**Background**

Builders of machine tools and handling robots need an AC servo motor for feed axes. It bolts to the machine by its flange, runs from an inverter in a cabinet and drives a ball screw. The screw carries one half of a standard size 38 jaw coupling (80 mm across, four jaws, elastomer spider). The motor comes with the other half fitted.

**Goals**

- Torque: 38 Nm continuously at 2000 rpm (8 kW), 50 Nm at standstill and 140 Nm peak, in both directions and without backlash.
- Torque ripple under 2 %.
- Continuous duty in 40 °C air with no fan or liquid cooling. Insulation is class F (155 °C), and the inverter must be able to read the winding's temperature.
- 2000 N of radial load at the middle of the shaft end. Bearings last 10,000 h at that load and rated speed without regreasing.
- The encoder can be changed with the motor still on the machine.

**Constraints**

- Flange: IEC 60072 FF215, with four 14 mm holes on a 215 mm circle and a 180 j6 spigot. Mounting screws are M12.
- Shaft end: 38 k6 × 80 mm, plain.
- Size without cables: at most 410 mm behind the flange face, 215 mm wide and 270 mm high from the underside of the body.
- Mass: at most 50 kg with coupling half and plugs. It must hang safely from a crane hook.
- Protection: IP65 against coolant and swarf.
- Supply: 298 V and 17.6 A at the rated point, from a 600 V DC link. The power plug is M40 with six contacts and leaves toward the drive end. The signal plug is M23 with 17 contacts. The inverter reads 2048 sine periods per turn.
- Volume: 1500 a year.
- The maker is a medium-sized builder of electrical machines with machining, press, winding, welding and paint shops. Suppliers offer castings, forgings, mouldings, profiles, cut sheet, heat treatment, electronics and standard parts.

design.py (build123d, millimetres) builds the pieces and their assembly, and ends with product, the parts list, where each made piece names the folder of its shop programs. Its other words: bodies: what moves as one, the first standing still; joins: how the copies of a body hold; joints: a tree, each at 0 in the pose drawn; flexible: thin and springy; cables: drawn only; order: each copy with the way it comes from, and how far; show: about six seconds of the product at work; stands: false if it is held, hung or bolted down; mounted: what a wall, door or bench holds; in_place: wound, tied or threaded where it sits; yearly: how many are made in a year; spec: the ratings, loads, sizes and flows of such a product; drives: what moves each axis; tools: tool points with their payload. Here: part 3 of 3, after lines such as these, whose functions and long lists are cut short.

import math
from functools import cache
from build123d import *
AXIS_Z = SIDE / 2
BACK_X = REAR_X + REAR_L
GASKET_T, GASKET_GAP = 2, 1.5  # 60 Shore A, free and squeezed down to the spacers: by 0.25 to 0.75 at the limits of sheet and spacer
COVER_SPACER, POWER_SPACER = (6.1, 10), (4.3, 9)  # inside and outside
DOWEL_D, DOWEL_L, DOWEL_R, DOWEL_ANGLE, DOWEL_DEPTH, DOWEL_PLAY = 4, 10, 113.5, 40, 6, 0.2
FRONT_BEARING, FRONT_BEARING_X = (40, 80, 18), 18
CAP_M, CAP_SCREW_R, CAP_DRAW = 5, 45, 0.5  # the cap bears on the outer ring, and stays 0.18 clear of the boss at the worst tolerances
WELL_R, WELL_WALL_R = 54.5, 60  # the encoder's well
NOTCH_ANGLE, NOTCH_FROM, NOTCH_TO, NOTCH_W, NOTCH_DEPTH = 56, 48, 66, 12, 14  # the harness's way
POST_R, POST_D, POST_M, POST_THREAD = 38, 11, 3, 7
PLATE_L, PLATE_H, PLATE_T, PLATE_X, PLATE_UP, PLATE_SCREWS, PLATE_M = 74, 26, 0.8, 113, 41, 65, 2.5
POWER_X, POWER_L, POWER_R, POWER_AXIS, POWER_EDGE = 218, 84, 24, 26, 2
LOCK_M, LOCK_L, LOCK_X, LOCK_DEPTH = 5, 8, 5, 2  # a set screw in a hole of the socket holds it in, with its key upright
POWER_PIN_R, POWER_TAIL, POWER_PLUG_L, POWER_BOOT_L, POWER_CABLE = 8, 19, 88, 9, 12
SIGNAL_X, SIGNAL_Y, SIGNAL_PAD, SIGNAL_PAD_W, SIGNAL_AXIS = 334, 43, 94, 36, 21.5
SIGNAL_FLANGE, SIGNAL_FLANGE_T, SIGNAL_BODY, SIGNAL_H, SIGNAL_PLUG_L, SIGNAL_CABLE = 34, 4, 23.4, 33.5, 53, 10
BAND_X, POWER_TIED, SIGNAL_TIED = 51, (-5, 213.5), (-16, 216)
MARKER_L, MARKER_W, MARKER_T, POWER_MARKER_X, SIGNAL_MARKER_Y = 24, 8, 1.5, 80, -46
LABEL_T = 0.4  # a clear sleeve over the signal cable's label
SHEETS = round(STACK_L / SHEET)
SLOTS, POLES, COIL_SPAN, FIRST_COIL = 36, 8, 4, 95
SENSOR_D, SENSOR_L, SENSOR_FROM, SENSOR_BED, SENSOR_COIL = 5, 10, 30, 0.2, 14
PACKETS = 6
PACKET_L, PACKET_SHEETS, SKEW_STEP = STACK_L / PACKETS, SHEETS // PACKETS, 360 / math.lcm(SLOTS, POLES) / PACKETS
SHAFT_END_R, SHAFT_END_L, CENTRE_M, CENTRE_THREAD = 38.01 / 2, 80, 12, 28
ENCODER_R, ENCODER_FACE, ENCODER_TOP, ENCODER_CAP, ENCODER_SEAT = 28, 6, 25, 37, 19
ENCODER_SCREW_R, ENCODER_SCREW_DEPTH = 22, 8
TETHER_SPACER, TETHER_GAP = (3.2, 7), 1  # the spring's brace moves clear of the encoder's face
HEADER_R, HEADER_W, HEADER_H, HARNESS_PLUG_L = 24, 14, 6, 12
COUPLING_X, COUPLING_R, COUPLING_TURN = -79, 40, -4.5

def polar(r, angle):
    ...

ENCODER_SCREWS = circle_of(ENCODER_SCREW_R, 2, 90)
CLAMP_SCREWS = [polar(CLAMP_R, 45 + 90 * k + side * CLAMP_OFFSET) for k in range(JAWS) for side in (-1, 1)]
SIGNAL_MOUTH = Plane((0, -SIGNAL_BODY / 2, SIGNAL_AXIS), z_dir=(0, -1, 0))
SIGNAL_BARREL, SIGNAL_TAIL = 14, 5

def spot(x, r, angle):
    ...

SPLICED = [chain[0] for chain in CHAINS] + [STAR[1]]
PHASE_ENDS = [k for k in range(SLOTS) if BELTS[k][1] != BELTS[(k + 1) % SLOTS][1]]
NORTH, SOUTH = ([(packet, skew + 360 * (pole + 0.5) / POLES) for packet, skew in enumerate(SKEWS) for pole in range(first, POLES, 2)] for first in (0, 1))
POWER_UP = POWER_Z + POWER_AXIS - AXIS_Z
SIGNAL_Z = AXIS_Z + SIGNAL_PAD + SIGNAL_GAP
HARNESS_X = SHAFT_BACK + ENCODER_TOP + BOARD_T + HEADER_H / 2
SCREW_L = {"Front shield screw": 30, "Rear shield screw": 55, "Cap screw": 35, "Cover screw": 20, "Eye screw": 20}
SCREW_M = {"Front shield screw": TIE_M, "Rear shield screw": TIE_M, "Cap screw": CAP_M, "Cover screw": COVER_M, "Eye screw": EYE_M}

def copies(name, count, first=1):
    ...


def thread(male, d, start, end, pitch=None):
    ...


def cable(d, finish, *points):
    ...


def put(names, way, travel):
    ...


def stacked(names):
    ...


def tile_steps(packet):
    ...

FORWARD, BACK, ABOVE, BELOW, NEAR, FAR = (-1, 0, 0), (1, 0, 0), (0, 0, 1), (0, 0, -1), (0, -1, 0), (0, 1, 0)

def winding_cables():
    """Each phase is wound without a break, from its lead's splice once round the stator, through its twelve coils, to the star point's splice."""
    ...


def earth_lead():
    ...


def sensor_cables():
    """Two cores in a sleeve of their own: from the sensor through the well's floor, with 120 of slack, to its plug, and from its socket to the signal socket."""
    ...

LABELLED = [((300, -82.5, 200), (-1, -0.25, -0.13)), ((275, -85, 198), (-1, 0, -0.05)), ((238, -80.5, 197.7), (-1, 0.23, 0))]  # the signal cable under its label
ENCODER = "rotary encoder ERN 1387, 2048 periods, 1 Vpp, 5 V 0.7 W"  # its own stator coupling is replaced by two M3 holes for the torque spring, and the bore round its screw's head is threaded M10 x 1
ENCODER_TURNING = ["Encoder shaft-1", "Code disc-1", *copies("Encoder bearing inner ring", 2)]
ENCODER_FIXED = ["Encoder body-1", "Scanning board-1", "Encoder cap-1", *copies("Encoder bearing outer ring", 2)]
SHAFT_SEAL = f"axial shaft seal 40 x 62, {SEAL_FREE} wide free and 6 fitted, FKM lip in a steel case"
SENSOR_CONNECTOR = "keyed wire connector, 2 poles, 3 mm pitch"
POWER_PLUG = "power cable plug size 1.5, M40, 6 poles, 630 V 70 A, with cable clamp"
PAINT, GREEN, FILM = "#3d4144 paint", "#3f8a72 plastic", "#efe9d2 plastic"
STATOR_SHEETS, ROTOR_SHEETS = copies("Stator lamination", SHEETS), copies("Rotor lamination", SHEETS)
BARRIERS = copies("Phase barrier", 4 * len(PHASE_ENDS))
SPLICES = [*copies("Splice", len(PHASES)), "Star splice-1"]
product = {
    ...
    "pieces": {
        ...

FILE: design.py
        "Shaft seal lip": {"bought": SHAFT_SEAL, "material": "rubber FKM", "finish": "black rubber"},
        "O-ring": {"bought": "ORING 174x2", "material": "rubber FKM"},
        "Socket O-ring": {"bought": "ORING 27x1.5", "material": "rubber FKM"},
        "Sealing washer": {"bought": "sealing washer DIN 7603 A 5 x 9 x 1", "material": "copper", "finish": "copper"},
        **{name: {"bought": f"shim washer {inside} x {outside} x {thickness}, within 0.05", "material": "stainless steel 304", "finish": "stainless steel"}
           for name, (inside, outside), thickness in (("Cover spacer", COVER_SPACER, GASKET_GAP), ("Power housing spacer", POWER_SPACER, GASKET_GAP),
                                                      ("Tether spacer", TETHER_SPACER, TETHER_GAP))},
        "Dowel": {"bought": f"ISO2338 {DOWEL_D}x{DOWEL_L}"},
        **{name: {"bought": f"low head socket screw DIN 6912 M{m}x{SCREW_L[name]}", "material": "bolt steel 23MnB4", "finish": "zinc steel" if m == CAP_M else "blackened steel",
                  "threads": [thread(True, m, (0, 0, 0), (0, 0, -SCREW_L[name]))]} for name, m in SCREW_M.items()},
        "Plate screw": {"bought": "slotted screw ISO 1207 M2.5x5", "material": "stainless steel 304", "finish": "stainless steel", "threads": [thread(True, PLATE_M, (0, 0, 0), (0, 0, -5))]},
        "Clamp screw": {"bought": "ISO4762 M6x30"},
        "Encoder screw": {"bought": "ISO4762 M5x45"},
        "Tether screw": {"bought": "ISO4762 M3x6"},
        "Power housing screw": {"bought": "ISO4762 M4x12"},
        "Signal socket screw": {"bought": "ISO4762 M2.5x10"},
        "Earth screw": {"bought": "ISO4762 M5x8"},
        "Set screw": {"bought": f"ISO4026 M{LOCK_M}x{LOCK_L}"},
        "Toothed washer": {"bought": "toothed lock washer DIN 6797 A5.3", "material": "spring steel", "finish": "zinc steel"},
        "Earth lug": {"bought": "ring terminal DIN 46234 5-6", "material": "copper", "finish": "tin"},
        "Encoder body": {"bought": ENCODER, "finish": "aluminium", "grams": 110,
                         "threads": [thread(False, POST_M, (x, y, ENCODER_FACE), (x, y, ENCODER_FACE + ENCODER_SCREW_DEPTH)) for x, y in ENCODER_SCREWS]},
        "Encoder shaft": {"bought": ENCODER, "finish": "stainless steel", "grams": 25},
        "Encoder bearing inner ring": {"bought": ENCODER, "finish": "steel", "grams": 3},
        "Encoder bearing outer ring": {"bought": ENCODER, "finish": "steel", "grams": 3},
        "Code disc": {"bought": ENCODER, "material": "glass", "finish": "clear", "grams": 5},
        "Scanning board": {"bought": ENCODER, "finish": "#1f6b3a plastic", "grams": 12},
        "Encoder cap": {"bought": ENCODER, "finish": "black plastic", "grams": 10},
        "Harness plug": {"bought": "keyed board plug, 14 poles, 2 mm pitch", "finish": "white plastic", "grams": 1},
        "Temperature sensor": {"bought": "temperature sensor KTY84-130, 2 mA, body and lead in two sleeves of 4 kV each (reinforced insulation, EN 61800-5-1)",
                               "finish": "white plastic", "grams": 1},

        "Sensor socket": {"bought": SENSOR_CONNECTOR + ", socket with a ribbed peg", "material": "PA6-GF30", "finish": "black plastic", "grams": 1},
        "Sensor plug": {"bought": SENSOR_CONNECTOR + ", plug", "material": "PA6-GF30", "finish": "white plastic", "grams": 1},
        "Power socket": {"bought": "power socket size 1.5, M40, 6 crimp pins that clip in from behind, 630 V 70 A, sealed, with a plain spigot", "finish": "nickel", "grams": 120,
                         "threads": [thread(True, 40, (0, 0, 0), (0, 0, -20), 1.5)]},
        "Power plug": {"bought": POWER_PLUG, "finish": "nickel", "grams": 330, "threads": [thread(False, 40, (0, 0, -0.5), (0, 0, -20), 1.5)]},
        "Power plug grommet": {"bought": POWER_PLUG, "material": "rubber FKM", "finish": "black rubber", "grams": 12},
        "Signal socket": {"bought": "angle flange socket M23, 17 pins, 125 V 3 A", "finish": "blackened steel", "grams": 80,
                          "threads": [thread(True, 23, SIGNAL_MOUTH.origin, SIGNAL_MOUTH.offset(SIGNAL_BARREL).origin, 1)]},
        "Cable tie": {"bought": "cable tie 4.8 x 120", "material": "PA6", "finish": "#a39a72 plastic", "flexible": True},
        **{f"{name} cable tag": {"bought": "marker cable tie with tag 24 x 8", "material": "PA6", "finish": "#d9a514 plastic", "flexible": True} for name in ("Power", "Signal")},
        "Signal gasket": {"bought": "flange gasket for M23 socket", "material": "rubber FKM", "finish": "black rubber"},
        "Signal plug": {"bought": "signal cable plug M23, 17 poles, with cable clamp", "finish": "nickel", "grams": 75, "threads": [thread(False, 23, (0, 0, 1), (0, 0, SIGNAL_BARREL), 1)]},
    },
    "bodies": {
        "frame": ["Housing-1"],
        "rotor": ["Shaft-1", "Key-1", *ROTOR_SHEETS, *copies("North magnet tile", len(NORTH)), *copies("South magnet tile", len(SOUTH)), *copies("Rotor end plate", 2), "Bandage-1",
                  "Front bearing inner ring-1", "Rear bearing inner ring-1", "Circlip-1", "Seal spacer-1", "Shaft seal case-1", "Shaft seal lip-1", *ENCODER_TURNING, "Encoder screw-1",
                  "Coupling hub-1", "Clamping ring-1", *copies("Clamp screw", len(CLAMP_SCREWS)), "Spider-1"],
    },
    "joins": [
        # All screws but the earth screw are set with thread locker; joint faces, screw seats and the earth lug's seat are masked from the paint.
        # Varnish bonds the laminations, and the impregnating resin the whole winding; a piece that is bonded to many laminations or coils names one
        *[[a, b, "glue"] for sheets in (STATOR_SHEETS, ROTOR_SHEETS) for a, b in zip(sheets[1:], sheets)],
        *[[name, "Housing-1", "press"] for name in STATOR_SHEETS],
        *[[name, "Shaft-1", "press"] for name in [*ROTOR_SHEETS, *copies("Rotor end plate", 2), "Key-1"]],
        *[[name, STATOR_SHEETS[SHEETS // 2], "glue"] for name in copies("Slot liner", SLOTS)],
        *[[f"{name}-{k}", f"{bed}-{k}", "glue"] for name, bed in (("Slot wedge", "Slot liner"), ("Coil", "Slot wedge"), ("Layer separator", "Coil")) for k in range(1, SLOTS + 1)],
        *[[name, f"Coil-{PHASE_ENDS[k // 4] + 1}", "glue"] for k, name in enumerate(BARRIERS)],
        *[[name, "Layer separator-1", "glue"] for name in copies("Layer barrier", 2)],
        *[[name, "Coil-1", "glue"] for name in copies("Head lacing", 2)],
        *[[name, f"Coil-{k % SLOTS + 1}", "crimp"] for name, k in zip(SPLICES, SPLICED)],
        ["Temperature sensor-1", f"Coil-{SENSOR_COIL + 1}", "glue"],
        *[[f"{pole} magnet tile-{k + 1}", ROTOR_SHEETS[round((packet + 0.5) * PACKET_SHEETS)], "glue"] for pole in ("North", "South") for k, (packet, _) in enumerate(NORTH)],
        ["Bandage-1", "North magnet tile-1", "glue"],
        ["Front bearing inner ring-1", "Shaft-1", "press"], ["Rear bearing inner ring-1", "Shaft-1", "press"],
        ["Circlip-1", "Shaft-1", "snap"], ["Shaft seal case-1", "Shaft-1", "press"],
        ["Dowel-1", "Housing-1", "press"], ["Dowel-2", "Housing-1", "press"], ["Dowel-3", "Front shield-1", "press"], ["Sensor socket-1", "Rear shield-1", "press"],
        ["Encoder shaft-1", "Shaft-1", "press"],  # a 1 : 10 taper, drawn tight by the central screw
        ["Harness plug-1", "Scanning board-1", "press"], ["Sensor plug-1", "Sensor socket-1", "press"],  # they are plugged in, and held by their contacts' springs
        ["Coupling hub-1", "Shaft-1", "clamp"],  # no screw crosses the slit: eight axial ones draw the ring up the slit cone
        ["Spider-1", "Coupling hub-1", "press"],  # its teeth are squeezed between the jaws
    ],
    "joints": [{"name": "shaft", "type": "hinge", "on": "frame", "moves": "rotor", "at": [FRONT_BEARING_X, 0, AXIS_Z], "axis": [1, 0, 0]}],
    "drives": [{"joint": "shaft", "by": [STATOR_SHEETS[PACKET_SHEETS // 2], "North magnet tile-1"], "rated": 38, "peak": 140, "speed": 2000 * 6, "brake": False}],
    "tools": [{"on": "Coupling hub-1", "at": [COUPLING_X, 0, AXIS_Z], "payload_kg": 0}],  # it carries a torque, and no payload
    "stands": False, "mounted": ["Front shield-1"],  # at work it is bolted on by its flange
    # Supply: three phases, 298 V, 17.6 A rated and 65 A peak, from the inverter's 600 V link, by the power cable, plug and socket to the leads U, V, W (4 mm2) and the earth lug.
    # Encoder: 5 V, 130 mA from the inverter, by the signal cable, plug and socket and the harness to the scanning board.
    # Temperature sensor: 2 mA from the inverter's input, by two cores of the signal cable and the keyed connector in the encoder's well.
    # There is no brake or fan; fuses, overheat trip and stop circuit are in the cabinet.
    "cables": [
        *winding_cables(),
        earth_lead(),
        cable(4, "grey rubber", (spot(HARNESS_X, HEADER_R - 5 + HARNESS_PLUG_L, NOTCH_ANGLE), (0, *polar(1, NOTCH_ANGLE))),
              (spot(BACK_X - 9, WELL_WALL_R - 2, NOTCH_ANGLE), (-0.55, *polar(1, NOTCH_ANGLE))), ((SIGNAL_X + 2, SIGNAL_Y, SIGNAL_Z - SIGNAL_TAIL), ABOVE)),
        *sensor_cables(),
        cable(POWER_CABLE, GREEN, ((POWER_X - POWER_PLUG_L + 6, 0, AXIS_Z + POWER_UP), FORWARD), ((POWER_MARKER_X, 0, AXIS_Z + POWER_UP), FORWARD), ((BAND_X, *POWER_TIED), FORWARD),
              ((-90, -9, 217.5), (-1, 0, 0.04)), ((-275, -12, 227), (-1, 0, 0.05))),
        cable(SIGNAL_CABLE, GREEN, ((SIGNAL_X, SIGNAL_Y - SIGNAL_BODY / 2 - SIGNAL_PLUG_L + 6, SIGNAL_Z + SIGNAL_AXIS), NEAR), ((SIGNAL_X, SIGNAL_MARKER_Y, SIGNAL_Z + SIGNAL_AXIS), NEAR),
              ((320, -72, 204), (-1, -0.8, -0.25)), *LABELLED, ((126, -38, 208), (-1, 0.42, 0.14)),
              ((BAND_X, *SIGNAL_TIED), FORWARD), ((-90, -20, 220.5), (-1, 0, 0.04)), ((-275, -23, 229), (-1, 0, 0.05))),
        cable(SIGNAL_CABLE + 2 * LABEL_T, "#9aa583 plastic", *LABELLED),
    ],
    "order": [
        {"put": ["Housing-1"]},
        {"group": "stator", "steps": [
            *stacked(STATOR_SHEETS),
            put(copies("Slot liner", SLOTS), BACK, 200),
            # The coils are wound on formers and drawn in with their separators and wedges; then the barriers are laid in, and the heads are pressed to shape
            *[{"put": [name], "in_place": "wound"} for name in copies("Coil", SLOTS)],
            *[{"put": names, "in_place": "threaded"} for names in (copies("Layer separator", SLOTS), copies("Slot wedge", SLOTS), copies("Layer barrier", 2), BARRIERS)],
            put(SPLICES, BACK, 10),
            put("Temperature sensor-1", BACK, 25),
            # After lacing and a surge test, the stator is impregnated under vacuum with class H resin, and baked
            {"put": copies("Head lacing", 2), "in_place": "wound"}]},
        put("@stator", FORWARD, 260),  # into the hot housing, as far as its shoulder
        put("Dowel-1", FORWARD, 15), put("Dowel-2", BACK, 15),
        {"group": "rotor and front shield", "steps": [
            {"put": ["Shaft-1"]},
            put("Rotor end plate-1", BACK, 250), put("Key-1", FAR, 10),
            *[step for k in range(PACKETS) for step in ({"group": f"packet {k + 1}", "steps": stacked(ROTOR_SHEETS[k * PACKET_SHEETS:(k + 1) * PACKET_SHEETS])},
                                                        put(f"@packet {k + 1}", BACK, 250))],
            put("Rotor end plate-2", BACK, 80),
            *[step for k in range(PACKETS) for step in tile_steps(k)],
            {"put": ["Bandage-1"], "in_place": "wound"},
            put(["Rear bearing inner ring-1", "Rear bearing outer ring-1"], BACK, 40),
            # The front bearing is clamped in its shield on the bench; a tube through the shield then presses its inner ring on to the shaft
            {"group": "front shield", "steps": [
                {"put": ["Front shield-1"]}, put("O-ring-1", BACK, 15), put("Dowel-3", BACK, 60),
                put(["Front bearing inner ring-1", "Front bearing outer ring-1"], BACK, 70), put("Bearing cap-1", BACK, 60),
                put(copies("Sealing washer", 4), FORWARD, 30), put(copies("Cap screw", 4), FORWARD, 60)]},
            put("@front shield", FORWARD, 170),
            put("Circlip-1", FORWARD, 110), put("Seal spacer-1", FORWARD, 110),
            put(["Shaft seal case-1", "Shaft seal lip-1"], FORWARD, 100)]},
        put("@rotor and front shield", FORWARD, 290),
        *[{"put": [name], "path": [[-SCREW_L["Front shield screw"] - 3, 0, 0], [0, *polar(40, 45 + 90 * k)]]} for k, name in enumerate(copies("Front shield screw", 4))],
        # The signal socket's harness is led through the notch while the shield lies open; the sensor's plug passes the hole in the well's floor as the shield goes on
        {"group": "rear shield", "steps": [
            {"put": ["Rear shield-1"]}, put("O-ring-2", FORWARD, 25), put("Wave spring-1", FORWARD, 30), put("Sensor socket-1", BACK, 45),
            put("Signal gasket-1", ABOVE, 20), put("Signal socket-1", ABOVE, 30), put(copies("Signal socket screw", 4), ABOVE, 50)]},
        put("@rear shield", BACK, 50),
        put(copies("Rear shield screw", 4), BACK, 70),
        put("Earth lug-1", ABOVE, 20), put("Toothed washer-1", ABOVE, 20), put("Earth screw-1", ABOVE, 20),
        {"group": "power seal", "steps": [{"put": ["Power gasket-1"]}, put(copies("Power housing spacer", 4), ABOVE, 10)]},
        put("@power seal", ABOVE, 20),
        put("Power housing-1", ABOVE, 30),
        put(copies("Power housing screw", 4), ABOVE, 60),
        # The four leads, with their pins crimped on, hang out of the housing's bore; the pins are clipped into the socket there, and it goes in without turning
        {"group": "power socket", "steps": [{"put": ["Power socket-1"]}, put("Socket O-ring-1", BACK, 15)]},
        put("@power socket", FORWARD, 40), put("Set screw-1", FAR, 15),
        {"group": "encoder", "steps": [{"put": ENCODER_FIXED + ENCODER_TURNING}, put(copies("Tether spacer", 2), FORWARD, 30), put("Torque spring-1", FORWARD, 30),
                                       put(copies("Tether screw", 2), FORWARD, 30)]},
        # Direct current from U to V and W holds the rotor at its zero while the encoder goes into the taper, with its shaft on its own zero mark
        put("@encoder", BACK, 60),
        put("Encoder screw-1", BACK, 70),
        {"put": ["Harness plug-1"], "path": [[0, *polar(12, NOTCH_ANGLE)], [30, 0, 0]]},
        put("Sensor plug-1", BACK, 35),
        put(copies("Tether screw", 2, 3), BACK, 50),  # tightened once the encoder, turned in the spring's slots, reads zero
        {"group": "cover seal", "steps": [{"put": ["Cover gasket-1"]}, put(copies("Cover spacer", 4), BACK, 10)]},
        put("@cover seal", BACK, 20), put("Encoder cover-1", BACK, 20),
        put(copies("Cover screw", 4), BACK, 40),
        put("Lifting eye-1", BACK, 30), put("Eye screw-1", BACK, 40),
        put("Rating plate-1", NEAR, 10), put(copies("Plate screw", 2), NEAR, 15),
        {"group": "coupling", "steps": [{"put": ["Coupling hub-1"]}, put("Clamping ring-1", BACK, 40)]},
        put("@coupling", FORWARD, 60),
        put(copies("Clamp screw", len(CLAMP_SCREWS)), FORWARD, 70),
        put("Spider-1", FORWARD, 30),
        put(["Power plug-1", "Power plug grommet-1"], FORWARD, 40),
        put("Signal plug-1", NEAR, 30),
        {"put": ["Cable tie-1", "Power cable tag-1", "Signal cable tag-1"], "in_place": "tied"},
    ],
    "show": [{"move": {"shaft": 90}, "seconds": 0.8}, {"move": {"shaft": -90}, "seconds": 1}, {"move": {"shaft": 990}, "seconds": 3, "steady": True},
             {"move": {"shaft": 720}, "seconds": 1.2}],
    "spec": {"grams": 41000,
             "volts": 298, "ip": 65, "mates": [["Front shield-1", "PCD 215"]],
             "loads": [{"joint": "shaft", "newton_metres": 50}, {"on": "Shaft-1", "newtons": 2000, "way": [0, 0, -1], "at": [-SHAFT_END_L / 2, 0, AXIS_Z]},
                       {"on": "Lifting eye-1", "newtons": 425, "way": [0.8, -0.2, 0.55]}]},  # the motor's weight, hanging nose down
}
